We've been asked to bid for a six-rotor crop-spraying drone. The buyers are county plant-protection stations, which purchase by tender and send crews out in vans. Expect about 400 a year. It has to carry 16 litres of liquid, put out at least 3 litres a minute and cover a strip 4.5 m wide. The stations already own the batteries: 44.4 V, 22 Ah, 6 kg, 237 x 173 x 116 mm. One charge must empty one full tank and leave a few minutes for getting there and back.

In the van it gets a space 1.2 m by 1.1 m, and 0.7 m high. Ready to fly, it can't be more than 2.7 m across, because crews take off from farm tracks. Without battery and liquid it should stay under 20 kg, so that two people can lift it easily. One person must be able to get it ready without tools. They fill it from whichever side the water is on, and change chemicals between jobs, so no more than 0.2 litres may stay behind after draining. If a motor stops with a full tank, there must be enough lift left to come down under control. It should also stand its full weight on one corner of the undercarriage without bending. The tender gives points for repair: a crashed arm has to be changed in the field with ordinary keys.

This is a mid-priced machine, so cost matters, but not more than getting through the tender. We're a metal and plastics shop used to small runs of farm equipment. Nobody here can lay up carbon fibre, and our furnace takes nothing bigger than a shoebox.

The designer's answer:

## What the numbers ask for

I budget 15.5 kg for the empty machine. With 16 kg of liquid and a 6 kg battery that makes 37.5 kg, and I size for 39 kg in case the metal parts come out heavy.

- Loaded hover: 39 × 9.81 / 6 = 64 N a rotor.
- One motor stopped: the opposite one must idle to keep the balance, so four carry 383 N, or 96 N each.
- Structure: 147 N a rotor, which is 2.3 times hover.
- Undercarriage: 383 N on one skid tip.

## Rotor size against track and van

A 750 mm propeller on a 1630 mm motor circle leaves 65 mm between neighbouring discs and spans 2380 mm. The 2.7 m limit would allow about 850 mm, which hovers on roughly 12% less power. But every arm then grows by 100 mm. Added inboard of the fold, that makes the packed machine about 1.24 m wide, which is too much; added outboard, it raises it to 0.69 m. Torque also rises with diameter, from 2.2 to 2.5 N m in hover, above the motor's rating. I stay at 750 mm.

## Folding six arms into the van

| Option | Result |
|---|---|
| Arms swing sideways | Fits at about 105°, but lift then rocks each arm on an upright pin, so any play in the pin becomes play at the rotor. |
| Arms fold down | Needs tall legs, but the tank and battery fill that height, and lift can close the joint. Chosen. |

The arms fold 96°, not 90°, which draws each pod in by another 42 mm. Folded, with the blades lying along the tubes, the machine measures about 1.04 x 0.95 x 0.59 m. The motor bells clear the floor by about 40 mm.

## A hinge that thrust closes

The pin lies 28.5 mm under the tube's axis, so lift presses the two hinge faces together. At 147 N the moment is 147 × 0.397 = 58 N m. The faces meet up to 50 mm above the pin, so the pin takes about 1.2 kN. In double shear a 6 mm pin sees about 20 MPa. It is small enough for our furnace, so it can be hardened.

The latch therefore only holds the arm up when the motors are off: about 1.5 kg at 0.4 m is 6 N m, or 110 N at the hook. The hook bears 1.2 mm below the latch's pivot, so this load tries to lift it with 0.13 N m. A ball plunger resists with an estimated 0.4 N m. A set screw in the hook takes up wear.

## Arms without carbon

The outer arm is 35 mm aluminium tube with a 1 mm wall. Where it leaves the hinge sleeve it carries 147 N × 331 mm = 49 N m over 883 mm³, or 55 MPa.

The inner arm could be the same tube with clamps in the hub. A casting that flares from 35 mm to a root of 62 x 50 mm does without the clamps: six screws above and six below hold it between the hub plates. The flare also has room for the slack that the leads need at the fold. At the sleeve it sees about 44 MPa. Its bore widens toward the root, so one core draws out.

## Motor and propeller

The direct-drive motor is rated at 2.2 N m, with a 5 N m peak. Loaded hover takes all 2.2. At 4100 rpm a rotor lifts about 128 N and needs 2.2 × 128 / 64 = 4.4 N m. With a motor out, 96 N needs 3.3 N m: available, but only until the windings get hot.

A sealed 6001 bearing carries the lift. The upper 6901 has a floating outer ring, so the two can't be wedged against each other.

Each blade swings on a steel sleeve between two aluminium plates. The bolt clamps plates and sleeve tight, and a wave spring sets the friction. At 4400 rpm a 60 g blade centred 164 mm out pulls about 2.1 kN. Over the 118 mm² beside its bore, that is 18 MPa in glass-filled nylon.

## Tank, battery and spray line

The tank hangs between the legs, with the battery in a tray on top. An 8 mm rim stops the pack on all four sides, and it slides in from the front. Two filler caps 484 mm apart each stand between two arms, open from above. The floor drops into a central sump with a screw-off outlet and strainer.

A 5 l/min pump feeds a manifold under the hub, then a 6 mm hose through each arm. Six tips at 0.57 l/min give 3.4 l/min. All hose joints are outside the electronics bay.

## Standing on one corner

The gear is welded tube that we can't heat-treat afterwards, so the welds stay soft. A skid tip reaches 184 mm past the leg: 383 N × 184 mm = 70 N m. With a 1.5 mm wall the 20 mm skid would see 188 MPa and bend. With 4 mm it sees 103 MPa, close to the yield of the soft zone. The legs bolt to the bottom hub plate alone, so that plate is 3 mm and the top one 2 mm.

## Materials and processes at 400 a year

| Pieces | Material | Process and what it asks |
|---|---|---|
| Inner arms, hinges, latches, pods, leg sockets | aluminium A380 | die cast: draft, even walls, machined seats; most run at 2400 a year |
| Hub plates, tank brackets | 6061-T6 | laser cut flat; the 12 mm brackets then bored at the legs' 23° lean, slit, drilled and tapped |
| Propeller hub and bar | 7075-T6 | laser cut, bolt and screw holes finished by drilling |
| Outer tubes, gear | 6061-T6 | sawn and drilled; gear welded |
| Motor base, bell, nozzle stem | 6061-T6 | turned |
| Motor shaft, pivot sleeves, bearing spacers | stainless 303 | turned |
| Hinge pin | stainless 420 | turned, hardened, ground |
| Blades, pod covers | PA6-GF30 | injection moulded; one slide in the blade mould |
| Tank | HDPE | rotomoulded, 3 mm wall; fittings spin-welded |
| Canopy, lower shell | ASA | vacuum formed, routed |

Motor kits, speed controllers, bearings, pump, flow meter, nozzles, caps and flight electronics are bought.

## Leads across the fold

Each arm carries two power leads, a signal lead and a hose through a 29 mm bore. None is tied down: folding draws out slack, and raising the arm lets it slide back. Everything unplugs at the hub.

## Assembly and field repair

Weld the gear, hang the tank in it, and build the hub with its six inner arms. Set the hub on the legs, then fit the pump and hoses. Pin on the finished outer arms, plug them in, close the canopy and fit the propellers last.

To change an outer arm, lift the battery off, take out the four canopy screws above it from below, unplug two plugs and the hose, undo a pin screw and draw the pin.

## Check against the brief

| Target | Verdict |
|---|---|
| 16 litres | to be tested by filling |
| 3 l/min | met: 3.4 |
| 4.5 m strip | to be tested; fans of 110° at 1.5 m reach 5.9 m on paper, once the tips on the two side arms are turned to spray across the track |
| One tank a charge | to be tested; 977 Wh at 4.5 kW is 13 min, and spraying takes 4.7 |
| Van space | met: 1.04 x 0.95 x 0.59 m in 1.2 x 1.1 x 0.7 m |
| 2.7 m open | met: 2.38 m |
| Under 20 kg | to be weighed; 15.5 budgeted, perhaps 17 |
| Ready without tools, by one person | met: six finger latches, blades spread by hand |
| Fill from either side | met: a filler cap on each side, 242 mm from the middle |
| 0.2 litres left | to be tested, but likely missed on a slope: nose down by 10° the tank keeps about 0.16, and six 0.75 m hoses of 4 mm bore hold 0.06; the tank's flat floor must be made to fall toward the sump |
| Motor out | to be tested; lift suffices, motor heat limits the time; the motor's maker has to say how long the windings bear 3.3 N m |
| Full weight on one corner | to be tested; 103 MPa in the skid leaves little margin, and the legs and sockets have to prove themselves too; the legs keep a 1.5 mm wall, so their bending at the cross bar must be worked out first |
| Arm change with ordinary keys | met for an outer arm with its motor; an inner arm takes ordinary keys too, but the hub has to come off its legs, so that stays open until the lower shell gets openings under the root screws |
| Mid price | not costed; dies, moulds and bought parts have to be priced before we bid |

Weak spots still open: a hard landing on one skid tip will bend it, so the skid needs a larger tube. The fold has no buffer, so an arm dropped on its stop may take a slight set; a rubber pad belongs there. The blade's eye needs a spin test, and the latch a vibration test.

design.py (build123d, millimetres) builds the pieces and their assembly, and ends with product, the parts list, where each made piece names the folder of its shop programs. Its other words: bodies: what moves as one, the first standing still; joins: how the copies of a body hold; joints: a tree, each at 0 in the pose drawn; stops: copies that meet at the end of a range; followers: pushed along until they touch; cables: drawn only; order: each copy with the way it comes from, and how far; show: about six seconds of the product at work; carries: the load of its use; yearly: how many are made in a year; spec: the ratings, loads, sizes and flows of such a product; drives: what moves each axis; tools: tool points with their payload; balances: it walks, flies, swims or balances. Part 1 of 3:

FILE: design.py
"""Six-rotor 16 litre crop sprayer, standing folded for transport."""

from functools import cache
from math import cos, pi, radians, sin, sqrt, tan

from build123d import *


# ---- Skeleton. An arm's own frame has x along the tube and z up in flight.
ARMS = range(6)
ARM_STEP = 60
ARM_Z = 518
FACE_R = 424  # hub centre to the hinge faces
ROTOR_R = 815
REACH = ROTOR_R - FACE_R
PIN_X, PIN_Z = -6, -28.5
FOLD = 96
DRAFT = 1

# ---- Hub, measured from the level of the arm axes
NOSE_R, NOSE_HALF, FACET_R, FACET_T = 180, 37, 165, 47
SHELL_WALL, SHELL_ROUND, SEAM, SKIRT = 1.9, 4.5, 0.6, 8  # the skirt is trimmed off after forming
RIM_H, RIM_DRAFT, SHOULDER_SLOPE = 30, 3, 0.2
HOOD_W, HOOD_H, HOOD_RISE = 84, 33.5, 9
CROWN_TOP, CROWN_Y, CROWN_R = 71, -45, 1100
# Levels of the crown: z, nose y, front corner, flank x, rear corner, tail y
CROWN = [(28, -161, (85, -150), 153, (88, 150), 160), (42, -154, (84, -141), 130, (85, 140), 153), (72, -137, (87, -116), 104, (80, 122), 138)]
TAIL_Y, TAIL_R, TAIL_Z, TAIL_SLOPE = -20, 148, 57, 0.42
BELLY_H, BELLY_IN = 40, 11
LAMP_D, LAMP_Z = 9, -12
LAMP_LEAD_Y, LAMP_LEAD_D = -143, 8
PLATE_T, PLATE_NOSE, PLATE_FACET, PLATE_OPENING = 2, 162, 152, 138
BOTTOM_T = 3  # the bottom plate takes the legs' bending
POST_R, POST_D = 80, 10
POST_ANGLES, BELLY_ANGLES = (210, 330, 30, 150), (90, 270)
DIMPLE_TOP, DIMPLE_BASE, DIMPLE_WALL = 15, 26, 2.05
INLET_Y, INLET_SIZE, INLET_SCREW_X = 128, (38, 20), 24
LEAD_HOLE_Y, LEAD_HOLE_D = 102, 14
MANIFOLD_OPENING, MANIFOLD_H, MANIFOLD_R, MANIFOLD_SCREWS = 120, 13, 32, [(14, 8), (-14, -8)]
BOARD_D, BOARD_T, BOARD_LIFT, BOARD_SCREW_R, BOARD_SOCKET_R = 112, 2, 16, 47, 40
SIGNAL_PLUG, SIGNAL_PITCH, SIGNAL_IN = (2.8, 14, 8), 6, 6
BATTERY_PAD, PUMP_SOCKET_Y, XT60_PITCH, XT30_PITCH = (9, 6), 42, 7.2, 5
PAD_T, PAD_SIZE, PAD_R = 3, (28, 20), 3

# ---- Inner arm
ROOT_IN, ROOT_OUT, ROOT_W, ROOT_H, ROOT_WALL = 88, 152, 62, 50, 2
HOSE_ENTRY_R = (ROOT_IN + ROOT_OUT) / 2
ROOT_SCREWS = [(r, y) for r in (98, 121, 144) for y in (-19, 19)]
SPACER_D = 7
TUBE_D, TUBE_WALL = 35, 1
# Ovals of the flare: radius, width, height
FLARE = [(166, 61, 47), (182, 60, 46), (215, 51, 42), (250, 43, 38.5), (290, 37.7, 36.4), (325, 35.9, 35.7), (366, 35.5, 35.5)]
FLARE_BORE = [(166, 57, 43.2), (182, 56, 42.2), (215, 47.2, 38.4), (250, 39.4, 34.9), (290, 34.1, 32.9), (325, 32.4, 32.2), (360, 31.6, 31.5), (388, 31, 30.9), (417, 30.4, 30.3)]
SPIGOT_R = FLARE[-1][0]  # from here on the arm is machined to the tube's size
COLLAR_W, COLLAR_H, COLLAR_L = 64, 50, 15
COLLAR_SQUEEZE = 0.2  # against the arm, and again against the shells

# ---- Hinge and latch
SLEEVE_D, SEAT_D, SEAT_X, SEAT_LEAD, CABLE_BORE = 40, 35.06, 8, 0.8, 29
INNER_L, OUTER_L = 56, 60
EAR_Y, EAR_H, EAR_L, EAR_BACK, EAR_SEAT = 24, 15, 8.4, 6, 6.8
SLIT_W, SAW_D, SAW_BACK = 1.5, 100, 12
INNER_BOLT_X, OUTER_BOLT_X, BOLT_PAD = -32, 42, 20.2
FLANGE_HALF, INNER_TOP, OUTER_TOP = 22, 22, 25
FORK_HALF, FORK_TOP, CHEEK_R, KNUCKLE_HALF, KNUCKLE_R = 8.8, -20.5, 8.9, 7.5, 7.6
KNUCKLE_TOP, STOP_PAD, BORE_LEAD, GUSSET_X = -21, (12.5, 17), 1.5, 29
KNUCKLE_ROOT_R, FORK_BEVEL = 2, 2.2  # where the knuckle leaves the flange, and its room in the fork
GUSSET_POCKET, GUSSET_WEB = [(2, -21.5, 2), (19, -21.5, 1.5), (2, -37.7, 1.5)], 4
FACE_HOLE_D, FACE_HOLE_Y, FACE_HOLE_Z = 2.5, 16, 19
PIN_D, BUSH_D = 6, 8
TONGUE_HALF, TONGUE_Z = 6.8, 17.5
LATCH_X, LATCH_Z, LATCH_SWING = -7, 28, 92
LATCH_HALF, LATCH_REAR, LATCH_NOSE, LATCH_ROOF, LATCH_TOP, FIN_TOP = 11, -15, 31, 33.5, 36, 41
LUG_HALF, LUG_R = 6.6, 5.2
CATCH_X, CATCH_TOP, CATCH_LEAD = (21, 26), 31, 15  # the catch leans back above the latch pin, so that the latch draws the arm up
DRAW_Z, DRAW_L, HOOK_GAP = 26.8, 5, 0.35  # a set screw in the hook is turned in until the faces are tight, and takes up wear
BALL_D, DETENT, PLUNGER_M, PLUNGER_L = 3.5, 0.8, 6, 8
HOSE_EXIT_X, HOSE_EXIT_D = 262, 13

# ---- Pod and motor, measured from where the rotor axis crosses the arm axis
POD_D, POD_RIM, POD_TOP, DECK_UNDER = 89, -8, 14, 10.5
POD_MOUTH, POD_SEAT = -103, -49
POD_BOLT_X = -84
POD_WALL_X, POD_WINDOW, POD_WINDOW_Z, POD_WINDOW_END = -43.8, (24, 13), 2, -36  # passes an XT60 plug
FINS_X, FIN_HALF, FIN_Z = (-47.5, -52.5, -57.5), 12, -23
COVER_D, COVER_FLOOR, COVER_WALL = 82, -18, 2.2
COVER_SCREWS = [(x, y) for x in (-23, 23) for y in (-23, 23)]
DRAIN_X, DRAIN_D = 34.5, 6  # at the end of the cover that is lowest when the arm is folded
ESC_TOP, ESC_SCREWS, ESC_RIB_X = 5, [(0, -24), (0, 24)], 21
PHASE_HOLES, TAB_Z = [(35, y) for y in (-7, 0, 7)], -7
BASE_D, BASE_Z, BASE_SCREWS = 46, 13, [(x, y) for x in (-13, 13) for y in (-13, 13)]
STATOR_D, STATOR_BORE, STATOR_Z, STATOR_H, TEETH, MAGNETS = 81, 36, 22, 20, 36, 42
SHAFT_D, LOWER_BEARING, UPPER_BEARING, UPPER_BEARING_Z = 12, (28, 8), (24, 6), 35
PILOT_D, SHAFT_SHORT, RETAINER_T = 10, 0.3, 1.2
STATOR_PLAY, STATOR_PIN_R, STATOR_PIN, BEARING_FLOAT = 0.04, 20.5, (2, 8), 0.6
RING_Z, RING_TOP, RING_BORE = 15.5, 46, 86
BELL_CEILING, BELL_TOP, BOSS_D, BOSS_TOP = 50, 53, 40, 62
PROP_SCREWS = [(x, y) for x in (-11, 11) for y in (-11, 11)]
BLADE_Y, CLAMP_T, CLAMP_R, WASHER_T, BLADE_ROOT_T = 41, 4, 11, 1, 10
WAVE_T, PIVOT_D, PIVOT_BORE = 0.8, 10, 6.1
PIVOT_L = BLADE_ROOT_T + 2 * WASHER_T + WAVE_T
BLADE_Z = BOSS_TOP + CLAMP_T + WASHER_T + BLADE_ROOT_T / 2
BAR_Z = BOSS_TOP + CLAMP_T + PIVOT_L
# Blade sections: span, leading edge y, trailing edge y, thickness, angle, height of the chord over the pivot's line.
# The chord rises outward, so that the pull of the spinning blade takes part of the bending by its lift off the shank. The trailing edge leaves the root's flank in a curve.
BLADE = [(4, 9.5, -10.8, 7.4, 0, -1.5), (6, 10, -11.4, 7.4, 1, -1.5), (14, 11.5, -17, 7.2, 5, -1.5), (26, 12.5, -29, 6.2, 14, -0.6), (42, 13.5, -38, 5.1, 20, 0.6), (70, 14, -42, 4.4, 23, 1.8), (105, 13.5, -42, 4.1, 21, 2.2),
         (145, 12.5, -39.5, 3.7, 16.5, 2.4), (190, 11, -35, 3.3, 12.5, 2.8), (235, 9.3, -30, 2.8, 9.5, 3.4), (280, 7.5, -24.5, 2.3, 7.5, 4.4), (312, 6.2, -21, 2, 6.3, 5.2), (326, 4.5, -19.6, 1.8, 6, 5.6), (334, -4, -19, 1.5, 6, 5.8)]
BLADE_EDGE, CHORD_Z, BLADE_ROOT_D, BLADE_STATIONS = 1, BLADE[0][5], 22, 24
BLADE_ROOT_L, BLADE_ROOT_TAPER = 14, 0.2  # the root keeps its full width and thickness past the washers, and its flanks have draft
WEDGE_L, WEDGE_HALF, WEDGE_RIDGE, WEDGE_TOP = 42, 9, 0.3, 4.3  # blends the root into the blade's back and face
# The neck is cored from its trailing flank, above the face that the lift stretches: y, inner x, outer x and height at mouth and floor
BLADE_POCKET, BLADE_POCKET_Z, BLADE_POCKET_R = [(-15, 7, 30, 2.4), (6.5, 7.5, 26, 1.9)], 1.7, 0.7
EYE_CORES, EYE_CORE_D, EYE_CORE_DEPTH = [(4.5, y) for y in (-7.3, 7.3)], 2, 4.5  # under the upper washer
CAMBER = 0.03  # of the chord; a rotor lifts 63 N at 2900 rpm, and is sized for 147 N at 4400
BLADE_SWING = ((-9, 240), (-11, 189))  # from stowed until it meets the hub, a screw or its fellow; the two blades of a rotor differ

# ---- Nozzle
STEM_D, STEM_END, STEM_FLANGE, STEM_SCREWS = 16, -86, (40, 3), [(0, -13), (0, 13)]
PORT_Z, PORT_TILT, PORT_SEAT, FITTING_L = -42, 10, 6.8, 60
VALVE_Z, NOZZLE_CAP_Z, TIP_Z = -110, -128, -158

# ---- Landing gear
GEAR_D, GEAR_WALL, LEG_LEAN, LEG_Y = 20, 1.5, 23, 68
SKID_X, SKID_Z, SKID_L, BRACE_Z = 322, 16, 524, 148
SKID_WALL = 4  # as welded, one skid tip bears the whole take-off weight
FOAM_D, FOAM_BORE, FOAM_L = 32, 19.5, 160
NOTCH_BACK = 4
PLATE_Z = ARM_Z - ROOT_H / 2 - BOTTOM_T
SOCKET_D, SOCKET_L, SOCKET_FLOOR, SOCKET_BOLT, SOCKET_PAD, SOCKET_SCREWS = 25, 44, 7, 29, 14.2, (0, -18, -33)
LEG_RUN = (PLATE_Z - SKID_Z) / cos(radians(LEG_LEAN))
BRACKET_H, BRACKET_D, BRACKET_SLIT = 12, 27, 2

# ---- Tank, in the product's frame; outlines are corners with their radii
TANK_WALL = 3
TANK_FRONT, TANK_REAR, TANK_FLOOR, TANK_SIDE, TANK_RAIL, WING_TOP = -185, 181, 184, 176, 373, 390
RECESS_Z, LEDGE_Z, WAIST_X, WAIST_Y, WING_BACK = 346, 311, 130, (-87, 100), -103
TANK_SECTION = [(96, 160, 0), (163, 291, 30), (312, 382, 0), (312, WING_TOP, 0), (198, WING_TOP, 40), (164, TANK_RAIL, 40), (103, TANK_RAIL, 7), (100, RECESS_Z, 7)]
TANK_PLAN = [(291, TANK_FRONT, 40), (291, -120, 35), (256, -88, 30), (256, TANK_REAR, 0)]
TANK_SIDE_VIEW = [(-220, 246, 0), (-72, TANK_FLOOR, 60), (140, TANK_FLOOR, 60), (220, 250, 0), (220, 450, 0), (-220, 450, 0)]
# The battery sits on the ribs, below the rim of the tray, which stops it on all four sides.
TRAY_SIZE, TRAY_Y, TRAY_DEPTH, TRAY_DRAFT, TRAY_R = (178, 250), -24, 16, 8, 7
RIB_COLUMNS, RIB_ROWS, RIB_L, RIB_H = [(-53, 42), (0, 48), (53, 42)], (-87, -29, 29, 87), 46, 8
ANCHOR_T, ANCHOR_REACH, STRAP_SLOT = 2, 15, (27, 4)  # for 25 mm webbing
FILLER_X, FILLER_Y, FILLER_HOLE, NECK_D, NECK_H = 242, -144, 60, 70, 28
NECK_PITCH, NECK_THREAD = 6, 12  # a canister's buttress thread, S70 x 6, that opens in two turns
CAP_D, CAP_H, CAP_RIBS, CAP_LIFT = 76, 29, 10, 4
GASKET_T = 3  # closed-cell foam, which the cap squeezes to 2 with a hand's torque
HANGER_X, HANGER_IN = 156, 17
TANK_BOSS_D, TANK_BOSS_H, TANK_BOSS_PILOT, TANK_BOSS_THREAD = 20, 3, 12, 12
CLIP_X, CLIP_Z, CLIP_REACH, CLIP_BORE = -40, 300, 17, 13
PUMP_X, PUMP_Y, PUMP_Z, PIPE_Z, PUMP_FEET = -69, 20, 154, 167, [(x, y) for x in (-25, 25) for y in (-30, 30)]
OUTLET_AT, OUTLET_D, METER_AT, METER_FEET = (0, 30), 22, (-20, -36), (-14.5, 14.5)
SUMP_R, SUMP_Z, OUTLET_Z = (22, 30), 174, 147  # a well in the middle of the floor
OUTLET_M, OUTLET_PITCH, OUTLET_THREAD, OUTLET_NECK_H, OUTLET_BORE = 27, 2, 10, 14.5, 18  # the outlet screws off, to drain the tank and rinse the strainer
OUTLET_GASKET_T, OUTLET_SQUEEZE = 2, 0.3
VENT_AT, VENT_D = (-116, 140), 8

UP, DOWN = (0, 0, 1), (0, 0, -1)
CUT, KEEP = Mode.SUBTRACT, Mode.INTERSECT
LOW = (Align.CENTER, Align.CENTER, Align.MIN)


# ======================================================================== Tools for modelling
def polar(r, angle):
    return r * cos(radians(angle)), r * sin(radians(angle))


def leg_x(z):
    return SKID_X - (z - SKID_Z) * tan(radians(LEG_LEAN))


def rod(d, start, end):
    way = Vector(end) - Vector(start)
    return Solid.make_cylinder(d / 2, way.length, Plane(start, z_dir=way))


def cone(d0, d1, start, end):
    way = Vector(end) - Vector(start)
    return Solid.make_cone(d0 / 2, d1 / 2, way.length, Plane(start, z_dir=way))


def block(x0, x1, y0, y1, z0, z1):
    return Solid.make_box(abs(x1 - x0), abs(y1 - y0), abs(z1 - z0), Plane((min(x0, x1), min(y0, y1), min(z0, z1))))


def outline(corners, inset=0):
    """A face through corners (x, y) or (x, y, radius), drawn in all round by inset."""
    corners = [(*c, 0)[:3] for c in corners]
    if sum(a[0] * b[1] - a[1] * b[0] for a, b in zip(corners, corners[1:] + corners[:1])) < 0:
        corners.reverse()
    spots = []
    for before, (x, y, radius), after in zip(corners[-1:] + corners, corners, corners[1:] + corners[:1]):
        here = Vector(x, y)
        u, v = (here - Vector(before[:2])).normalized(), (Vector(after[:2]) - here).normalized()
        inward = Vector(-u.Y - v.Y, u.X + v.X) / (1 + u.dot(v))
        spots.append((here + inward * inset, radius and (radius - inset if u.cross(v).Z > 0 else radius + inset)))
    face = Face(Wire.make_polygon([spot for spot, _ in spots]))
    for spot, radius in spots:
        if radius:
            face = face.fillet_2d(radius, [face.vertices().sort_by_distance(spot)[0]])
    return face


def oblong(x0, x1, y0, y1, radius=0):
    return outline([(x0, y0, radius), (x1, y0, radius), (x1, y1, radius), (x0, y1, radius)])


def mirrored(corners):
    return corners + [(-x, *rest) for x, *rest in corners[::-1]]


def prism(plane, face, start, end, draft=0):
    """The face drawn from start to end along the plane's normal, narrowing by the draft."""
    if not draft:
        return Solid.extrude(plane.offset(start) * face, plane.z_dir * (end - start))
    solid = Solid.extrude_taper(face, (0, 0, abs(end - start)), draft)
    return plane.offset(start) * (solid if end > start else solid.mirror(Plane.XY))


def parted(plane, face, depth):
    """The face drawn to both sides of a die's parting plane, with draft."""
    return prism(plane, face, 0, depth, DRAFT) + prism(plane, face, 0, -depth, DRAFT)


def turned(corners):
    """An outline in radius and z, revolved about z."""
    return Solid.revolve(Plane.XZ * outline(corners), 360, Axis.Z)


def creases(shape):
    """The edges at which two faces meet at an angle."""
    sides = {}
    for face in shape.faces():
        for edge in face.edges():
            sides.setdefault(edge, []).append(face)
    return [e for e, f in sides.items() if len(f) == 2 and f[0].normal_at(e @ 0.5).dot(f[1].normal_at(e @ 0.5)) < 0.995]


PITCH = {3: 0.5, 4: 0.7, 5: 0.8, 6: 1, 10: 1}


def hole(at, along, d, depth, **more):
    return {"at": list(at), "along": list(along), "d": d, "depth": depth, **more}


def tapped(at, along, m, depth):
    return hole(at, along, round(m - PITCH[m], 1), depth + 3 * PITCH[m], tap=m, tap_depth=depth, pitch=PITCH[m])


def drilled(holes):
    """What drills, reamers and taps take out."""
    cuts = []
    for h in holes:
        at, way = Vector(h["at"]), Vector(h["along"])
        cuts.append(rod(h.get("ream", h["d"]), at, at + way * h["depth"]))
        if "tap" in h:
            cuts.append(rod(h["tap"], at, at + way * h["tap_depth"]))
    return cuts


def facing(at, way):
    """The place of a screw or nut whose head points this way."""
    return Plane(at, z_dir=way).location


def joined(*solids, less=()):
    with BuildPart() as part:
        for solid in solids:
            add(solid)
        for solid in less:
            add(solid, mode=CUT)
    return part.part


# ======================================================================== Hub
def hub_outline(nose, half, facet, along, radius):
    step = (facet - along * sin(radians(30))) / cos(radians(30))
    return [(*tuple(Vector(r, t).rotate(Axis.Z, ARM_STEP * k))[:2], radius) for k in range(6) for r, t in ((step, -along), (nose, -half), (nose, half), (step, along))]


def rim(inset, z, radius=9):
    return Pos(0, 0, z) * outline(hub_outline(NOSE_R, NOSE_HALF, FACET_R, FACET_T, radius), inset)


def crown_level(row):
    z, nose, front, flank, rear, tail = row
    with BuildSketch(Plane.XY.offset(z)) as level:
        with BuildLine():
            ThreePointArc((-front[0], front[1]), (0, nose), front)
            ThreePointArc(front, (flank, -10), rear)
            ThreePointArc(rear, (0, tail), (-rear[0], rear[1]))
            ThreePointArc((-rear[0], rear[1]), (-flank, -10), (-front[0], front[1]))
        make_face()
    return level.sketch


@cache
def canopy_heart():
    """The canopy less its edge radius: a shield-shaped crown, and an upright rim with a shallow shoulder and a hood over each arm."""
    with BuildPart() as crown:
        loft([crown_level(row) for row in CROWN])
        extrude(crown_level(CROWN[0]), -10, dir=UP)
        add(Solid.make_sphere(CROWN_R, Plane((0, CROWN_Y, CROWN_TOP - CROWN_R), x_dir=(0, 0, -1), z_dir=(1, 0, 0))), mode=KEEP)
        add(Pos(0, TAIL_Y) * Rot(0, 0, -90) * turned([(0, 0), (TAIL_R + TAIL_Z / TAIL_SLOPE, 0), (TAIL_R - 20 / TAIL_SLOPE, TAIL_Z + 20), (0, TAIL_Z + 20)]), mode=KEEP)
        offset(amount=-SHELL_ROUND)
    with BuildPart() as rest:
        edge, draft = RIM_H - SHELL_ROUND, tan(radians(RIM_DRAFT))
        top = edge + (FACET_R - 90) * SHOULDER_SLOPE
        add(Rot(0, 0, 30) * turned([(0, -20), (200, -20), (200, edge - (200 - FACET_R) * SHOULDER_SLOPE), (90, top), (0, top)]))
        with BuildSketch(Plane.YZ.offset(NOSE_R).rotated((0, HOOD_RISE, 0)), mode=Mode.PRIVATE) as arch:
            with Locations((0, HOOD_H - 14)):
                Ellipse(HOOD_W / 2 + 8 - SHELL_ROUND, 14 - SHELL_ROUND)
        way = Vector(-cos(radians(HOOD_RISE)), 0, sin(radians(HOOD_RISE)))
        hood = Solid.extrude(Pos(-way * 12) * arch.sketch.face(), way * 92)
        for k in range(6):
            add(Rot(0, 0, ARM_STEP * k) * hood)
        loft([rim(SHELL_ROUND + z * draft, z) for z in (-SKIRT - 4, 55)], ruled=True, mode=KEEP)
    return crown.part, rest.part


@cache
def canopy_form(inset):
    with BuildPart() as form:
        for solid in canopy_heart():
            add(solid.solid().offset_3d([], SHELL_ROUND - inset))
        split(bisect_by=Plane.XY.offset(-SKIRT), keep=Keep.TOP)
    return form.part


@cache
def belly_form(inset):
    """The lower shell as a solid, with dimples that reach up to the bottom plate."""
    with BuildPart() as form:
        loft([rim(1.04 * inset - BELLY_IN * z / BELLY_H, z, 9 - min(0, BELLY_IN * z / BELLY_H)) for z in (SKIRT, inset - BELLY_H)], ruled=True)
        fillet(form.faces().sort_by(Axis.Z)[0].edges(), SHELL_ROUND - inset)
        for angle in POST_ANGLES + BELLY_ANGLES:
            at = polar(POST_R, angle)
            add(cone(DIMPLE_BASE + 2.2 * inset, DIMPLE_TOP + 1.4 * inset, (*at, -BELLY_H), (*at, PLATE_Z - ARM_Z - DIMPLE_WALL * (1 - inset / SHELL_WALL))), mode=CUT)
    return form.part


def arm_ports():
    with BuildSketch(Plane.YZ.offset(NOSE_R - 22)) as oval:
        Ellipse(COLLAR_W / 2, COLLAR_H / 2)
    return [Rot(0, 0, ARM_STEP * k) * Solid.extrude(oval.sketch.face(), (30, 0, 0)) for k in range(6)]


def make_canopy():
    with BuildPart() as part:
        add(canopy_form(0))
        add(canopy_form(SHELL_WALL), mode=CUT)
        split(bisect_by=Plane.XY.offset(SEAM / 2), keep=Keep.TOP)
        add(arm_ports(), mode=CUT)
    return part.part


SOCKET_X = leg_x(PLATE_Z)
SOCKET_SPOTS = [(sx, sy) for sx in (1, -1) for sy in (-1, 1)]
LEG_SLOT = (SOCKET_X - 30, SOCKET_X + 6, 28)  # centres of its ends, and its width
BELLY_HOLES = [(*polar(POST_R, a), 4.5) for a in POST_ANGLES + BELLY_ANGLES] + [(0, 0, MANIFOLD_OPENING), (0, LEAD_HOLE_Y, LEAD_HOLE_D)]
INLET_OPENING = (INLET_SIZE[0] + 2, INLET_SIZE[1] + 2, 4.5)
LAMP_HOLE = [hole((0, -FACET_R - 2, LAMP_Z), (0, 1, 0), LAMP_D, 14)]


def make_lower_shell():
    with BuildPart() as part:
        add(belly_form(0))
        add(belly_form(SHELL_WALL), mode=CUT)
        split(bisect_by=Plane.XY.offset(-SEAM / 2), keep=Keep.BOTTOM)
        add(arm_ports() + drilled(LAMP_HOLE), mode=CUT)
        with BuildSketch(Plane.XY.offset(-BELLY_H)):
            for x, y, d in BELLY_HOLES:
                with Locations((x, y)):
                    Circle(d / 2)
            with Locations([(sx * (LEG_SLOT[0] + LEG_SLOT[1]) / 2, sy * LEG_Y) for sx, sy in SOCKET_SPOTS]):
                SlotCenterToCenter(LEG_SLOT[1] - LEG_SLOT[0], LEG_SLOT[2])
            with Locations((0, INLET_Y)):
                RectangleRounded(*INLET_OPENING)
        extrude(amount=BELLY_H, mode=CUT)
    return part.part


def post_top(angle):
    """Height of the canopy's inside over a post, and its slope there."""
    x, y = polar(POST_R, angle)
    away = sqrt(x * x + (y - CROWN_Y) ** 2)
    return CROWN_TOP - SHELL_WALL - away**2 / (2 * CROWN_R) - 0.1 + ROOT_H / 2, away / CROWN_R


POST_HOLE = [hole((0, 0, 0), UP, 5, 16)]


def post(angle):
    height, slope = post_top(angle)
    with BuildPart() as part:
        Cylinder(POST_D / 2, height + 5, align=LOW)
        split(bisect_by=Plane((0, 0, height), z_dir=(slope, 0, 1)), keep=Keep.BOTTOM)
        add(drilled(POST_HOLE), mode=CUT)
    return part.part


def make_front_post():
    return post(POST_ANGLES[0])


def make_rear_post():
    return post(POST_ANGLES[2])


# The strips lap the seam against spray. Every hose joint lies outside the bay, under the bottom plate, and drips clear through the lower shell's opening.
def make_seam_seal():
    with BuildPart() as part:
        Box(72, 10, 2, align=LOW)
    return part.part


def make_foam_pad():
    with BuildPart() as part:
        with BuildSketch():
            RectangleRounded(*PAD_SIZE, PAD_R)
        extrude(amount=PAD_T)
    return part.part


def hub_plate():
    """What both plates share."""
    with BuildSketch() as plate:
        add(outline(hub_outline(PLATE_NOSE, 32, PLATE_FACET, 42, 4)))
        with PolarLocations(0, 6):
            with Locations(ROOT_SCREWS):
                Circle(2.25, mode=CUT)
    return plate.sketch


def make_bottom_plate():
    with BuildPart() as part:
        with BuildSketch():
            add(hub_plate())
            holes = [(*polar(POST_R, a), 4.5) for a in POST_ANGLES] + [(*polar(POST_R, a), 5.4) for a in BELLY_ANGLES]
            holes += [(sx * (SOCKET_X + x), sy * LEG_Y, 4.5) for sx, sy in SOCKET_SPOTS for x in SOCKET_SCREWS]
            holes += [(*polar(BOARD_SCREW_R, a), 3.4) for a in POST_ANGLES] + [(x, y, 3.4) for x, y in MANIFOLD_SCREWS]
            holes += [(s * INLET_SCREW_X, INLET_Y, 3.4) for s in (-1, 1)] + [(0, LEAD_HOLE_Y, LEAD_HOLE_D)]
            for x, y, d in holes:
                with Locations((x, y)):
                    Circle(d / 2, mode=CUT)
            with Locations((0, INLET_Y)):
                RectangleRounded(INLET_SIZE[0] + 0.6, INLET_SIZE[1] + 0.6, 3, mode=CUT)
            with PolarLocations(HOSE_ENTRY_R, 6):
                SlotOverall(52, 20, mode=CUT)
        extrude(amount=BOTTOM_T)
    return part.part


def make_top_plate():
    with BuildPart() as part:
        with BuildSketch():
            add(hub_plate())
            Circle(PLATE_OPENING / 2, mode=CUT)
            with Locations([polar(POST_R, a) for a in POST_ANGLES]):
                Circle(POST_D / 2 + 1, mode=CUT)
            with Locations([(sx * (SOCKET_X + SOCKET_SCREWS[2] / 2), sy * LEG_Y) for sx, sy in SOCKET_SPOTS]):
                SlotCenterToCenter(-SOCKET_SCREWS[2], 9, mode=CUT)  # the driver's way to the leg screws
            with Locations((0, LAMP_LEAD_Y)):
                Circle(LAMP_LEAD_D / 2, mode=CUT)
        extrude(amount=PLATE_T)
    return part.part


def make_power_board():
    with BuildPart() as part:
        with BuildSketch():
            Circle(BOARD_D / 2)
            with Locations([polar(BOARD_SCREW_R, a) for a in POST_ANGLES]):
                Circle(1.6, mode=CUT)
            with Locations([(s * BATTERY_PAD[0], BATTERY_PAD[1]) for s in (-1, 1)]):
                Circle(2.2, mode=CUT)
            with PolarLocations(BOARD_SOCKET_R, 6):
                with Locations((0, -XT60_PITCH / 2), (0, XT60_PITCH / 2)):
                    Circle(1.35, mode=CUT)
            with GridLocations(XT30_PITCH, 2 * PUMP_SOCKET_Y, 2, 2):
                Circle(1.35, mode=CUT)
        extrude(amount=BOARD_T)
    return part.part


# ======================================================================== Inner arm
def oval(row):
    r, width, height = row
    with BuildSketch(Plane((r, 0, 0), x_dir=(0, 0, 1), z_dir=(1, 0, 0))) as section:
        Ellipse(height / 2, width / 2)
    return section.sketch


def root_section(r, inset):
    half, lean = ROOT_W / 2, ROOT_H / 2 * tan(radians(1.5))
    return Plane.YZ.offset(r) * outline(mirrored([(half - lean, -ROOT_H / 2, 7), (half, 0, 0), (half - lean, ROOT_H / 2, 7)]), inset)


@cache
def arm_core():
    with BuildPart() as core:
        loft([root_section(ROOT_IN, ROOT_WALL - 0.35), root_section(ROOT_OUT, ROOT_WALL + 0.3)], ruled=True)
        loft([root_section(ROOT_OUT, ROOT_WALL + 0.3), oval(FLARE_BORE[0])], ruled=True)
        loft([oval(row) for row in FLARE_BORE[:2]], ruled=True)
        loft([oval(row) for row in FLARE_BORE[1:]])
    return core.part


@cache
def arm_skin():
    with BuildPart() as skin:
        extrude(root_section(ROOT_IN, 0), ROOT_OUT - ROOT_IN, dir=(1, 0, 0))
        loft([root_section(ROOT_OUT, 0), oval(FLARE[0])], ruled=True)
        loft([oval(row) for row in FLARE[:2]], ruled=True)
        loft([oval(row) for row in FLARE[1:]])
        extrude(oval(FLARE[-1]), FACE_R - SEAT_X - FLARE[-1][0], dir=(1, 0, 0))
    return skin.part


ARM_HOLES = [hole((r, y, ROOT_H / 2), DOWN, SPACER_D + 0.1, ROOT_H + 3) for r, y in ROOT_SCREWS] + [hole((FACE_R + INNER_BOLT_X, 0, 18), DOWN, 3.2, 39)]
ARM_HOLES += [hole((HOSE_ENTRY_R, 0, -ROOT_H / 2), UP, LEAD_HOLE_D, 7)]


def make_inner_arm():
    with BuildPart() as part:
        add(arm_skin())
        add(arm_core(), mode=CUT)
        add(pipe(SLEEVE_D, TUBE_D, Plane.YZ, SPIGOT_R, FACE_R), mode=CUT)
        add(drilled(ARM_HOLES), mode=CUT)
    return part.part


def collar_core():
    (r, w0, h0), (r1, w1, h1) = FLARE[:2]
    f, tight = COLLAR_L / (r1 - r), 2 * COLLAR_SQUEEZE
    with BuildPart() as core:
        loft([oval((0, w0 - tight, h0 - tight)), oval((COLLAR_L, w0 + (w1 - w0) * f - tight, h0 + (h1 - h0) * f - tight))], ruled=True)
    return core.part


def make_arm_collar():
    with BuildPart() as part:
        extrude(oval((0, COLLAR_W + 2 * COLLAR_SQUEEZE, COLLAR_H + 2 * COLLAR_SQUEEZE)), COLLAR_L, dir=(1, 0, 0))
        add(collar_core(), mode=CUT)
    return part.part


# ======================================================================== Hinge: die castings that part in the plane y = 0
def hinge_sleeve(end, bolt_x):
    """The sleeve from the face to its end, with side ribs, pinch ears and pads for the cross bolt."""
    way = 1 if end > 0 else -1
    with BuildPart() as part:
        add(rod(SLEEVE_D, (way, 0, 0), (end + way, 0, 0)))
        add(parted(Plane.XZ, oblong(2 * way, end - 4 * way, -3.5, 3.5), FLANGE_HALF - 0.5))
        ear_x = end - way * EAR_BACK
        ears = parted(Plane.XZ, oblong(ear_x - EAR_L / 2, ear_x + EAR_L / 2, -EAR_H / 2, EAR_H / 2), EAR_Y + 4.5)
        add(ears.fillet(3.5, [e for e in ears.edges().filter_by(Axis.Z) if abs(e.center().Y) > EAR_Y]))
        add(parted(Plane.XZ, oblong(bolt_x - 3.5, bolt_x + 3.5, -BOLT_PAD, BOLT_PAD), 3.5))
        add(parted(Plane.XZ, oblong(-5 * way, end, -40, 40), 35), mode=KEEP)
    return part.part


def seat_core(mouth, floor):
    return cone(SEAT_D - 0.6, SEAT_D - 2.4, (mouth, 0, 0), (floor + (0.5 if mouth > floor else -0.5), 0, 0))


def hinge_core(end):
    way = 1 if end > 0 else -1
    return seat_core(end + way, way * SEAT_X) + cone(CABLE_BORE + 0.4, CABLE_BORE, (way * (SEAT_X + 0.5), 0, 0), (way * BORE_LEAD, 0, 0))


def bore_lead(end):
    """The bevel at the face, over which leads and hose bend when the arm is folded."""
    way = 1 if end > 0 else -1
    return cone(CABLE_BORE, CABLE_BORE + 1.6 * BORE_LEAD, (way * BORE_LEAD, 0, 0), (0, 0, 0))


def clamp_cuts(mouth, floor):
    """The bored seat with its lead-in, the sawn slit and the holes of the two pinch screws."""
    way = 1 if mouth > floor else -1
    x, saw = mouth - way * EAR_BACK, mouth + way * SAW_BACK
    cuts = [rod(SEAT_D, (mouth + way, 0, 0), (floor, 0, 0)), cone(SEAT_D + 2 * (SEAT_LEAD + 1), SEAT_D, (mouth + way, 0, 0), (mouth - way * SEAT_LEAD, 0, 0))]
    cuts.append(rod(SAW_D, (saw, 0, -SLIT_W / 2), (saw, 0, SLIT_W / 2)))
    for y in (-EAR_Y, EAR_Y):
        cuts += [rod(6, (x, y, EAR_SEAT), (x, y, 12)), rod(3.4, (x, y, 0), (x, y, 12)), rod(3, (x, y, -10), (x, y, 0))]
    return cuts


def flange(x0, x1, bottom, top, round_below):
    plate = parted(Plane.XZ, oblong(x0, x1, bottom, top), FLANGE_HALF)
    corners = [e for e in plate.edges().filter_by(Axis.X) if abs(e.center().Y) > 1 and (round_below or e.center().Z > 0)]
    return plate.fillet(9, corners)


def pin_cores(d, half):
    return [cone(d - 1.6, d - 0.6, (PIN_X, 0, PIN_Z), (PIN_X, s * half, PIN_Z)) for s in (-1, 1)]


def fork_core():
    """The slot for the knuckle, with a bevel at the front of its roof."""
    top = FORK_TOP + FORK_BEVEL
    roof = prism(Plane.XZ, outline([(-30, FORK_TOP), (-FORK_BEVEL, FORK_TOP), (0, top), (-30, top)]), -FLANGE_HALF, FLANGE_HALF)
    return prism(Plane.XY, oblong(-28, 3, -FORK_HALF - 0.35, FORK_HALF + 0.35), FORK_TOP - 20, top, DRAFT) - roof


@cache
def inner_hinge_casting():
    with BuildSketch() as lug:
        add(outline([(LATCH_X - LUG_R, 17), (LATCH_X - LUG_R, LATCH_Z + LUG_R, LUG_R), (-4.5, LATCH_Z + LUG_R), (-3.5, LATCH_ROOF), (2, LATCH_ROOF), (2, 17)]))
        notch = LUG_R - DETENT + BALL_D / 2 + 0.1
        with Locations((LATCH_X, LATCH_Z)):
            with Locations(polar(notch, 90), polar(notch, 90 + LATCH_SWING)):
                Circle(BALL_D / 2 + 0.1, mode=CUT)  # detents, shut and raised
    with BuildPart() as part:
        add(hinge_sleeve(-INNER_L, INNER_BOLT_X))
        add(flange(-5.4, 2, PIN_Z - 6, INNER_TOP, False))
        add(parted(Plane.XZ, outline([(-1, -10), (-1, PIN_Z), (PIN_X - 5, PIN_Z - 5), (-24, FORK_TOP - 0.5), (-24, -10)]), 14))
        add(parted(Plane.XZ, Pos(PIN_X, PIN_Z) * Face(Wire.make_circle(CHEEK_R)), FLANGE_HALF))
        add(parted(Plane.XZ, lug.sketch.face(), LUG_HALF))
        split(bisect_by=Plane.YZ, keep=Keep.BOTTOM)
        add(prism(Plane.YZ, oblong(-TONGUE_HALF, TONGUE_HALF, TONGUE_Z, INNER_TOP), 0, 5.5, 3))
        add([hinge_core(-INNER_L), bore_lead(-INNER_L), fork_core(), *pin_cores(PIN_D, FLANGE_HALF)], mode=CUT)
        add([cone(4, 4.6, (-8.2, 0, 23), (-8.2, s * LUG_HALF, 23)) for s in (-1, 1)], mode=CUT)  # cores out the lug
    return part.part


INNER_HINGE_HOLES = [hole((PIN_X, -FLANGE_HALF, PIN_Z), (0, 1, 0), PIN_D - 0.2, 48, ream=PIN_D), hole((LATCH_X, -LUG_HALF, LATCH_Z), (0, 1, 0), 2.8, 19, ream=2.98),
                     hole((INNER_BOLT_X, 0, BOLT_PAD + 0.1), DOWN, 3.2, 44)]


def make_inner_hinge():
    with BuildPart() as part:
        add(inner_hinge_casting())
        add(clamp_cuts(-INNER_L, -SEAT_X) + drilled(INNER_HINGE_HOLES), mode=CUT)
    return part.part


def notch_core():
    return prism(Plane.YZ, oblong(-TONGUE_HALF - 0.4, TONGUE_HALF + 0.4, TONGUE_Z - 0.3, OUTER_TOP + 3), 0, 7, 2)


def on_tail(inward, up):
    """The point of the knuckle that lies so far from the pin when the arm is folded."""
    point = Vector(-inward, 0, up).rotate(Axis.Y, -FOLD)
    return PIN_X + point.X, PIN_Z + point.Z


@cache
def outer_hinge_casting():
    roof = FORK_TOP - PIN_Z
    pad = [on_tail(STOP_PAD[1], roof), on_tail(STOP_PAD[0], roof), on_tail(STOP_PAD[0] - 1.5, roof - 0.8)]  # lies on the roof of the fork when folded
    # Knuckle, tail and gusset are one web, deep enough for an arm that is let go and falls on its stop.
    knuckle = [(-0.15, KNUCKLE_TOP + 0.4, KNUCKLE_ROOT_R), (0.3, -17.5), (GUSSET_X, -17.5), (*on_tail(STOP_PAD[1], -4.5), 11), *pad, (PIN_X - KNUCKLE_R, KNUCKLE_TOP, KNUCKLE_R - 0.4)]
    catch = [(CATCH_X[0], 17), (CATCH_X[0], CATCH_TOP, 1.5), (CATCH_X[1] - (CATCH_TOP - LATCH_Z) * tan(radians(CATCH_LEAD)), CATCH_TOP, 1.2), (CATCH_X[1], LATCH_Z), (CATCH_X[1], 17)]
    with BuildPart() as part:
        add(hinge_sleeve(OUTER_L, OUTER_BOLT_X))
        add(flange(-2, 6.4, -21, OUTER_TOP, True))
        add(parted(Plane.XZ, outline(catch), KNUCKLE_HALF))
        split(bisect_by=Plane.YZ, keep=Keep.TOP)
        add(parted(Plane.XZ, outline(knuckle), KNUCKLE_HALF))
        add([hinge_core(OUTER_L), bore_lead(OUTER_L), notch_core(), *pin_cores(BUSH_D, KNUCKLE_HALF)], mode=CUT)
        for s in (-1, 1):  # cores out tail and gusset
            x, z = on_tail(10, 0)
            add([cone(4.4, 5.2, (x, 0, z), (x, s * KNUCKLE_HALF, z)), prism(Plane.XZ, outline(GUSSET_POCKET), s * KNUCKLE_HALF, s * GUSSET_WEB / 2, 2)], mode=CUT)
    return part.part


OUTER_HINGE_HOLES = [hole((PIN_X, -KNUCKLE_HALF, PIN_Z), (0, 1, 0), BUSH_D - 0.2, 20, ream=BUSH_D), hole((OUTER_BOLT_X, 0, BOLT_PAD + 0.1), DOWN, 3.2, 44)]
OUTER_HINGE_HOLES += [hole((0, s * FACE_HOLE_Y, FACE_HOLE_Z), (1, 0, 0), FACE_HOLE_D, 3) for s in (-1, 1)]


def make_outer_hinge():
    with BuildPart() as part:
        add(outer_hinge_casting())
        add(clamp_cuts(OUTER_L, SEAT_X) + drilled(OUTER_HINGE_HOLES), mode=CUT)
    return part.part


HOOK_Z, TOOTH_X = 21, (17, 19.6)


def latch_cores():
    """The channel for the lug, and the pocket for the catch with a bevel on the hook."""
    lug, catch, hook = LUG_HALF + 0.55, KNUCKLE_HALF + 1, CATCH_X[1] + HOOK_GAP + 0.25
    pocket = prism(Plane.XY, oblong(TOOTH_X[1] - 0.2, hook, -catch, catch), LATCH_Z - 7.5, LATCH_ROOF, 1.5)
    bevel = prism(Plane.XZ, outline([(hook - 1, HOOK_Z - 0.5), (hook + 1.2, HOOK_Z - 0.5), (hook - 1, HOOK_Z + 5.5)]), -LATCH_HALF - 1, LATCH_HALF + 1)
    return [prism(Plane.XY, oblong(LATCH_REAR - 3, TOOTH_X[0], -lug, lug), LATCH_Z - 7.5, LATCH_ROOF, 1.5), pocket + bevel]


@cache
def latch_casting():
    """A channel with a fin, a plunger boss and two teeth that straddle the catch; it parts at the level of its pin."""
    with BuildPart() as part:
        add(prism(Plane.XY, oblong(LATCH_REAR, LATCH_NOSE, -LATCH_HALF, LATCH_HALF), LATCH_Z, LATCH_TOP, 1.5))
        add(prism(Plane.XY, oblong(LATCH_X, LATCH_NOSE - 0.4, -2, 2), LATCH_TOP, FIN_TOP, 6))
        add(cone(11.4, 11, (LATCH_X, 0, LATCH_TOP), (LATCH_X, 0, FIN_TOP + 0.3)))
        below = [rod(11, (LATCH_X, -12, LATCH_Z), (LATCH_X, 12, LATCH_Z))]
        below += [prism(Plane.XY, oblong(x0, x1, -12, 12), LATCH_Z, HOOK_Z, 1.5) for x0, x1 in ((TOOTH_X[0] - 0.2, TOOTH_X[1]), (CATCH_X[1] + HOOK_GAP, LATCH_NOSE + 1))]
        skirt = prism(Plane.XY, oblong(LATCH_REAR, LATCH_NOSE, -LATCH_HALF, LATCH_HALF), LATCH_Z, HOOK_Z - 1, 1.5)
        for solid in below:
            add(solid & skirt)
        add(latch_cores(), mode=CUT)
    return part.part


LATCH_HOLES = [hole((LATCH_X, -LATCH_HALF - 0.1, LATCH_Z), (0, 1, 0), 2.9, 25, ream=3.05), tapped((LATCH_X, 0, FIN_TOP + 0.3), DOWN, PLUNGER_M, 10),
               tapped((LATCH_NOSE, 0, DRAW_Z), (-1, 0, 0), 4, 6.4)]


def make_latch():
    with BuildPart() as part:
        add(latch_casting())
        add(drilled(LATCH_HOLES), mode=CUT)
    return part.part


PIN_L, PIN_THREAD, PIN_PLAY, PIN_CHAMFER = 2 * FLANGE_HALF + 0.2, 9.5, 0.04, 0.3
PIN_HOLES = [tapped((0, 0, s * PIN_L / 2), (0, 0, -s), 4, PIN_THREAD) for s in (1, -1)]


def make_hinge_pin():
    with BuildPart() as part:
        Cylinder((PIN_D - PIN_PLAY) / 2, PIN_L)
        chamfer(part.edges().filter_by(GeomType.CIRCLE), PIN_CHAMFER)
        add(drilled(PIN_HOLES), mode=CUT)
    return part.part


TUBE_END = REACH + POD_SEAT
TUBE_HOLES = [hole((x, 0, TUBE_D / 2), DOWN, 3.2, TUBE_D + 3) for x in (OUTER_BOLT_X, REACH + POD_BOLT_X)] + [hole((HOSE_EXIT_X, 0, -TUBE_D / 2), UP, HOSE_EXIT_D, 8)]


def make_outer_tube():
    with BuildPart() as part:
        with BuildSketch(Plane.YZ.offset(SEAT_X)):
            Circle(TUBE_D / 2)
            Circle(TUBE_D / 2 - TUBE_WALL, mode=CUT)
        extrude(amount=TUBE_END - SEAT_X)
        add(drilled(TUBE_HOLES), mode=CUT)
    return part.part


# ======================================================================== Pod and motor
@cache
def pod_room():
    """The inside of the pod, and the room of the cover under its rim."""
    r = POD_D / 2
    with BuildPart() as room:
        add(turned([(0, FIN_Z - 2), (r - 0.3, FIN_Z - 2), (r - 1, POD_RIM), (r - 2.6, POD_RIM), (r - 3.3, DECK_UNDER, 1.5), (0, DECK_UNDER)]))
        for x, y in COVER_SCREWS:
            add(cone(7, 8.2, (x, y, POD_RIM), (x, y, DECK_UNDER)), mode=CUT)
        for x, y in ESC_SCREWS:
            add(cone(7, 7.6, (x, y, ESC_TOP), (x, y, DECK_UNDER)), mode=CUT)
        for x in (-ESC_RIB_X, ESC_RIB_X):  # ribs that take the controller's heat, through paste
            add(prism(Plane.XY, oblong(x - 2.25, x + 2.25, -15, 15, 2), DECK_UNDER, ESC_TOP, 2), mode=CUT)
        add(cone(25.2, 24.8, (0, 0, DECK_UNDER), (0, 0, BASE_Z)))  # the deck holds the lower bearing by its outer ring
    return room.part


def pod_core():
    """The tube's seat, and a pocket behind its floor that keeps the wall even."""
    return seat_core(POD_MOUTH - 1, POD_SEAT) + prism(Plane.YZ, oblong(-15.4, 15.4, -7.5, 11.5, 9), POD_SEAT - 0.5, POD_WALL_X, 3)


@cache
def pod_casting():
    r, ear_x = POD_D / 2, POD_MOUTH + EAR_BACK
    with BuildPart() as part:
        add(rod(SLEEVE_D, (POD_MOUTH - 1, 0, 0), (-36, 0, 0)))
        add(parted(Plane.XY, oblong(POD_MOUTH, 0, -30, 30), 25), mode=KEEP)
        add(turned([(0, POD_RIM), (r - 0.2, POD_RIM), (r, 0), (r - 0.3, POD_TOP), (0, POD_TOP)]))
        for x in FINS_X:  # cooling fins under the sleeve
            add(prism(Plane.XY, oblong(x - 1.4, x + 1.4, -FIN_HALF, FIN_HALF), -12, FIN_Z, 2.5))
        add([cone(8, 7, (POD_BOLT_X, 0, s * 17), (POD_BOLT_X, 0, s * BOLT_PAD)) for s in (-1, 1)])  # pads of the cross bolt, which sets the rotor's axis upright
        web = [(ear_x, 21.5), (-58, 21.5, 34), (-28, 33)]
        add(parted(Plane.XY, outline(web + [(x, -y, *rest) for x, y, *rest in web[::-1]]), 3))
        add(parted(Plane.XY, oblong(ear_x - EAR_L / 2, ear_x + EAR_L / 2, -EAR_Y - 4.5, EAR_Y + 4.5, 3.5), EAR_H / 2))
        add(cone(POD_D + 2, POD_D + 2.6, (0, 0, POD_TOP), (0, 0, POD_TOP + 8)), mode=CUT)  # the bell's room
        add(cone(BASE_D + 0.3, BASE_D + 0.4, (0, 0, BASE_Z), (0, 0, POD_TOP)), mode=CUT)  # pilot of the motor base
        add([pod_room(), pod_core()], mode=CUT)
    return part.part


POD_HOLES = ([hole((x, y, DECK_UNDER), UP, 3.4, 5) for x, y in BASE_SCREWS] + [hole((x, y, DECK_UNDER), UP, 4, 6) for x, y in PHASE_HOLES]
             + [tapped((x, y, POD_RIM), UP, 3, 8) for x, y in COVER_SCREWS] + [tapped((x, y, ESC_TOP), UP, 3, 5) for x, y in ESC_SCREWS]
             + [hole((POD_BOLT_X, 0, BOLT_PAD + 0.1), DOWN, 3.2, 44)])


def make_pod():
    with BuildPart() as part:
        add(pod_casting())
        add(clamp_cuts(POD_MOUTH, POD_SEAT) + drilled(POD_HOLES), mode=CUT)
        with BuildSketch(Plane.YZ.offset(POD_SEAT - 1)):
            with Locations((0, POD_WINDOW_Z)):
                SlotOverall(*POD_WINDOW)
        extrude(amount=POD_WINDOW_END - POD_SEAT + 1, mode=CUT)
    return part.part


@cache
def cover_room():
    r, floor = COVER_D / 2 - COVER_WALL, COVER_FLOOR + COVER_WALL
    with BuildPart() as room:
        add(turned([(0, floor), (r - 0.2, floor, 0.8), (r + 0.7, POD_RIM + 2), (0, POD_RIM + 2)]))
        for x, y in COVER_SCREWS:
            add(cone(7.2, 6.8, (x, y, floor), (x, y, POD_RIM)), mode=CUT)
            add(cone(3.6, 3.4, (x, y, POD_RIM), (x, y, COVER_FLOOR)))
        for x, y in STEM_SCREWS:
            add(cone(6.2, 6, (x, y, floor), (x, y, floor + 6)), mode=CUT)
            add(cone(2.45, 2.3, (x, y, floor + 6), (x, y, COVER_FLOOR)))
        add(cone(DRAIN_D + 0.2, DRAIN_D, (DRAIN_X, 0, floor), (DRAIN_X, 0, COVER_FLOOR)))
    return room.part

def make_pod_cover():
    r = POD_D / 2 - 1.4
    with BuildPart() as part:
        add(turned([(0, COVER_FLOOR), (COVER_D / 2 - 0.3, COVER_FLOOR, 2.5), (COVER_D / 2, POD_RIM - 1.4), (r - 0.1, POD_RIM - 1.2), (r, POD_RIM), (r - 1.4, POD_RIM), (r - 1.6, POD_RIM + 2), (0, POD_RIM + 2)]))
        add(cover_room(), mode=CUT)
    return part.part


# The base seats a 6001 and a 6901 bearing, both sealed (2RS), and the bore of an 8120 stator. The stator slides on, is bonded and pinned, and so leaves the bearing's seat round.
# The lower bearing is fixed and takes the lift; the outer ring of the upper one floats.
UPPER_FLOOR = UPPER_BEARING_Z + UPPER_BEARING[1] + BEARING_FLOAT
BASE_TOP, STATOR_SEAT = UPPER_FLOOR + 1.4, (STATOR_BORE - STATOR_PLAY) / 2
BASE_OUTSIDE = [(BASE_D / 2 - 0.4, BASE_Z), (BASE_D / 2, BASE_Z + 0.4), (BASE_D / 2, STATOR_Z), (STATOR_SEAT, STATOR_Z), (STATOR_SEAT, BASE_TOP - 1), (STATOR_SEAT - 0.5, BASE_TOP)]
LOWER_SEAT, UPPER_SEAT = (LOWER_BEARING[0] - 0.01) / 2, (UPPER_BEARING[0] + 0.01) / 2  # M7 and H7
BASE_INSIDE = [(LOWER_SEAT + 0.4, BASE_Z), (LOWER_SEAT, BASE_Z + 0.4), (LOWER_SEAT, BASE_Z + LOWER_BEARING[1]), (UPPER_SEAT + 0.4, BASE_Z + LOWER_BEARING[1]),
               (UPPER_SEAT, BASE_Z + LOWER_BEARING[1] + 0.4), (UPPER_SEAT, UPPER_FLOOR), (10, UPPER_FLOOR), (10, BASE_TOP)]
BASE_HOLES = [tapped((x, y, BASE_Z), UP, 3, 6.4) for x, y in BASE_SCREWS] + [hole((STATOR_PIN_R, 0, STATOR_Z), DOWN, STATOR_PIN[0] - 0.2, 11, ream=STATOR_PIN[0])]


def make_motor_base():
    with BuildPart() as part:
        add(turned(BASE_OUTSIDE + BASE_INSIDE[::-1]))
        add(drilled(BASE_HOLES), mode=CUT)
    return part.part


BELL_TOPSIDE = [(BOSS_D / 2 - 0.5, BOSS_TOP), (BOSS_D / 2, BOSS_TOP - 0.5), (BOSS_D / 2, BELL_TOP), (POD_D / 2 - 8.5, BELL_TOP), (POD_D / 2 - 2.5, BELL_TOP - 2.5), (POD_D / 2 - 0.5, BELL_TOP - 3), (POD_D / 2, BELL_TOP - 3.5), (POD_D / 2, RING_TOP)]
BELL_SPIGOT = [(RING_BORE / 2 - 0.4, RING_TOP - 3), (RING_BORE / 2 - 0.02, RING_TOP - 2.6), (RING_BORE / 2 - 0.02, RING_TOP), (POD_D / 2, RING_TOP)]
BELL_INSIDE = [(RING_BORE / 2 - 2, RING_TOP - 3), (RING_BORE / 2 - 2, BELL_CEILING - 3), (RING_BORE / 2 - 5, BELL_CEILING), (SHAFT_D / 2 + 0.4, BELL_CEILING), (SHAFT_D / 2, BELL_CEILING + 0.4), (SHAFT_D / 2, BOSS_TOP)]
BELL_HOLES = [tapped((x, y, BOSS_TOP), DOWN, 3, 7) for x, y in PROP_SCREWS]


def make_motor_bell():
    with BuildPart() as part:
        add(turned(BELL_TOPSIDE + BELL_SPIGOT[-2::-1] + BELL_INSIDE))
        add(drilled(BELL_HOLES), mode=CUT)
    return part.part


# Both ends of the shaft stop short, so that one screw clamps the inner rings and their spacer, and the other the bell and the propeller hub.
# Neither carries torque: that goes from the bell to the hub through the four propeller screws.
SHAFT_FOOT, SHAFT_TOP = BASE_Z + SHAFT_SHORT, BOSS_TOP + CLAMP_T - SHAFT_SHORT
COLLAR_Z, JOURNAL_R, PILOT_R = UPPER_BEARING_Z + UPPER_BEARING[1], SHAFT_D / 2 + 0.004, PILOT_D / 2 - 0.03  # the journals are k5
SHAFT_LOWER = [(SHAFT_D / 2 - 0.5, SHAFT_FOOT), (JOURNAL_R, SHAFT_FOOT + 0.5), (JOURNAL_R, COLLAR_Z), (7.6, COLLAR_Z), (7.6, BELL_CEILING)]
SHAFT_UPPER = [(PILOT_R - 0.5, SHAFT_TOP), (PILOT_R, SHAFT_TOP - 0.5), (PILOT_R, BOSS_TOP - SHAFT_SHORT), (SHAFT_D / 2 - 0.5, BOSS_TOP - SHAFT_SHORT), (SHAFT_D / 2 + 0.02, BOSS_TOP - 1.3), (SHAFT_D / 2 + 0.02, BELL_CEILING)]
SHAFT_HOLES = [tapped((0, 0, SHAFT_FOOT), UP, 5, 10), tapped((0, 0, SHAFT_TOP), DOWN, 5, 10)]


def make_motor_shaft():
    with BuildPart() as part:
        add(turned([(0, SHAFT_FOOT), *SHAFT_LOWER, *SHAFT_UPPER[::-1], (0, SHAFT_TOP)]))
        add(drilled(SHAFT_HOLES), mode=CUT)
    return part.part


RACE_SPACER_D, RACE_SPACER_BORE, RACE_SPACER_L = 15, SHAFT_D + 0.2, UPPER_BEARING_Z - BASE_Z - LOWER_BEARING[1]


def make_bearing_spacer():
    with BuildPart() as part:
        with BuildSketch():
            Circle(RACE_SPACER_D / 2)
            Circle(RACE_SPACER_BORE / 2, mode=CUT)
        extrude(amount=RACE_SPACER_L)
    return part.part


# ======================================================================== Propeller
def clamp_plate(waist):
    with BuildSketch() as plate:
        add(outline(waist))
        with Locations((0, -BLADE_Y), (0, BLADE_Y)):
            Circle(CLAMP_R)
        fillet([v for v in plate.vertices() if 30 < abs(v.Y) < BLADE_Y - 1], 5)
        with Locations((0, -BLADE_Y), (0, BLADE_Y)):
            Circle(3.1, mode=CUT)
    return plate.sketch


def make_propeller_hub():
    with BuildPart() as part:
        with BuildSketch():
            add(clamp_plate(mirrored([(7, -BLADE_Y), (7, -24, 6), (17, -15, 5), (17, 15, 5), (7, 24, 6), (7, BLADE_Y)])))
            Circle(PILOT_D / 2, mode=CUT)
            with Locations(PROP_SCREWS):
                Circle(1.7, mode=CUT)
        extrude(amount=CLAMP_T)
    return part.part


def make_propeller_bar():
    with BuildPart() as part:
        with BuildSketch():
            add(clamp_plate(mirrored([(6.5, -BLADE_Y), (6.5, -8, 6), (9.5, 0, 8), (6.5, 8, 6), (6.5, BLADE_Y)])))
            Circle(5, mode=CUT)
            with Locations((0, -BLADE_Y / 2), (0, BLADE_Y / 2)):
                SlotOverall(20, 4.5, rotation=90, mode=CUT)
        extrude(amount=CLAMP_T)
    return part.part


def make_pivot_sleeve():
    """The blade swings on it. The bolt clamps hub, sleeve and bar tight, and a wave spring sets the blade's friction."""
    return pipe(PIVOT_D, PIVOT_BORE, Plane.XY, 0, PIVOT_L)


def between(rows, x):
    """The row at x, on curves that pass through the given rows and never overshoot them."""
    rates = [[(v - u) / (b[0] - a[0]) for u, v in zip(a, b)] for a, b in zip(rows, rows[1:])]
    slopes = [rates[0], *([2 * p * q / (p + q) if p * q > 0 else 0 for p, q in zip(a, b)] for a, b in zip(rates, rates[1:])), rates[-1]]
    k = max(i for i, row in enumerate(rows[:-1]) if row[0] <= x)
    h = rows[k + 1][0] - rows[k][0]
    t = (x - rows[k][0]) / h
    return [(1 - t) ** 2 * ((1 + 2 * t) * a + t * h * p) + t * t * ((3 - 2 * t) * b + (t - 1) * h * q) for a, b, p, q in zip(rows[k], rows[k + 1], slopes[k], slopes[k + 1])]


def chord(row):
    """Leading and trailing edge of a blade section, as (y, z)."""
    _, lead, trail, _, angle, height = row
    return [(y, y * tan(radians(angle)) + height) for y in (lead, trail)]


def aerofoil(row):
    (y0, z0), (y1, z1) = chord(row)
    swell = [(0, 0), (0.03, 0.42), (0.12, 0.8), (0.3, 1), (0.55, 0.85), (0.8, 0.45), (1, 0)]
    middle = [(y0 + (y1 - y0) * f, z0 + (z1 - z0) * f + 4 * CAMBER * (y0 - y1) * f * (1 - f), h) for f, h in swell]
    above = min(0.75, 0.5 + row[0] / 240)  # the shank is as full below as above
    back, face = [Edge.make_spline([Vector(row[0], y, z + side * BLADE_EDGE / 2 + share * h * (row[3] - BLADE_EDGE)) for y, z, h in middle], parameters=[sqrt(f) for f, _ in swell])
                  for side, share in ((1, above), (-1, above - 1))]
    return Face(Wire([back, Edge.make_line(back @ 1, face @ 1), face, Edge.make_line(face @ 0, back @ 0)]))


@cache
def blade_body():
    first, last = BLADE[0][0], BLADE[-1][0]
    with BuildPart() as body:
        loft([aerofoil(between(BLADE, first + (last - first) * (1 - cos(pi * k / BLADE_STATIONS)) / 2)) for k in range(BLADE_STATIONS + 1)])
    return body.part


def blade_root():
    """The round end and the neck, which runs out as a wedge: to a point on the back, and twisted into the face."""
    r, half = BLADE_ROOT_D / 2, BLADE_ROOT_T / 2
    flank = [(r - BLADE_ROOT_TAPER, -half), (r, CHORD_Z), (r - BLADE_ROOT_TAPER, half)]
    *_, angle, height = between(BLADE, WEDGE_L)
    lead, trail = [[(y, y * tan(radians(angle)) + height + up) for up in (0, BLADE_EDGE)] for y in (WEDGE_HALF, -WEDGE_HALF)]
    neck, end = outline(mirrored(flank)), outline([*lead, *mirrored([(WEDGE_RIDGE, WEDGE_TOP)]), *trail[::-1]])
    with BuildPart() as root:
        revolve(Plane.YZ * outline([(0, -half), *flank, (0, half)]), Axis.Z, 180)
        add(prism(Plane.YZ, neck, 0, BLADE_ROOT_L))
        loft([Plane.YZ.offset(BLADE_ROOT_L) * neck, Plane.YZ.offset(WEDGE_L) * end], ruled=True)
    return root.part


def blade_pins():
    """The eye, which swings on the steel sleeve."""
    return [cone(PIVOT_D + 0.2, PIVOT_D + 0.3, (0, 0, CHORD_Z), (0, 0, s * BLADE_ROOT_T / 2)) for s in (-1, 1)]


def blade_pocket():
    """Its outer end slants toward the mouth, so that the spin empties it."""
    with BuildPart() as pocket:
        for y, inner, outer, height in BLADE_POCKET:
            with BuildSketch(Plane.XZ.offset(-y)):
                with Locations(((inner + outer) / 2, BLADE_POCKET_Z)):
                    SlotOverall(outer - inner, height)
        loft(ruled=True)
        fillet(pocket.faces().sort_by(Axis.Y)[-1].edges(), BLADE_POCKET_R)
    return pocket.part
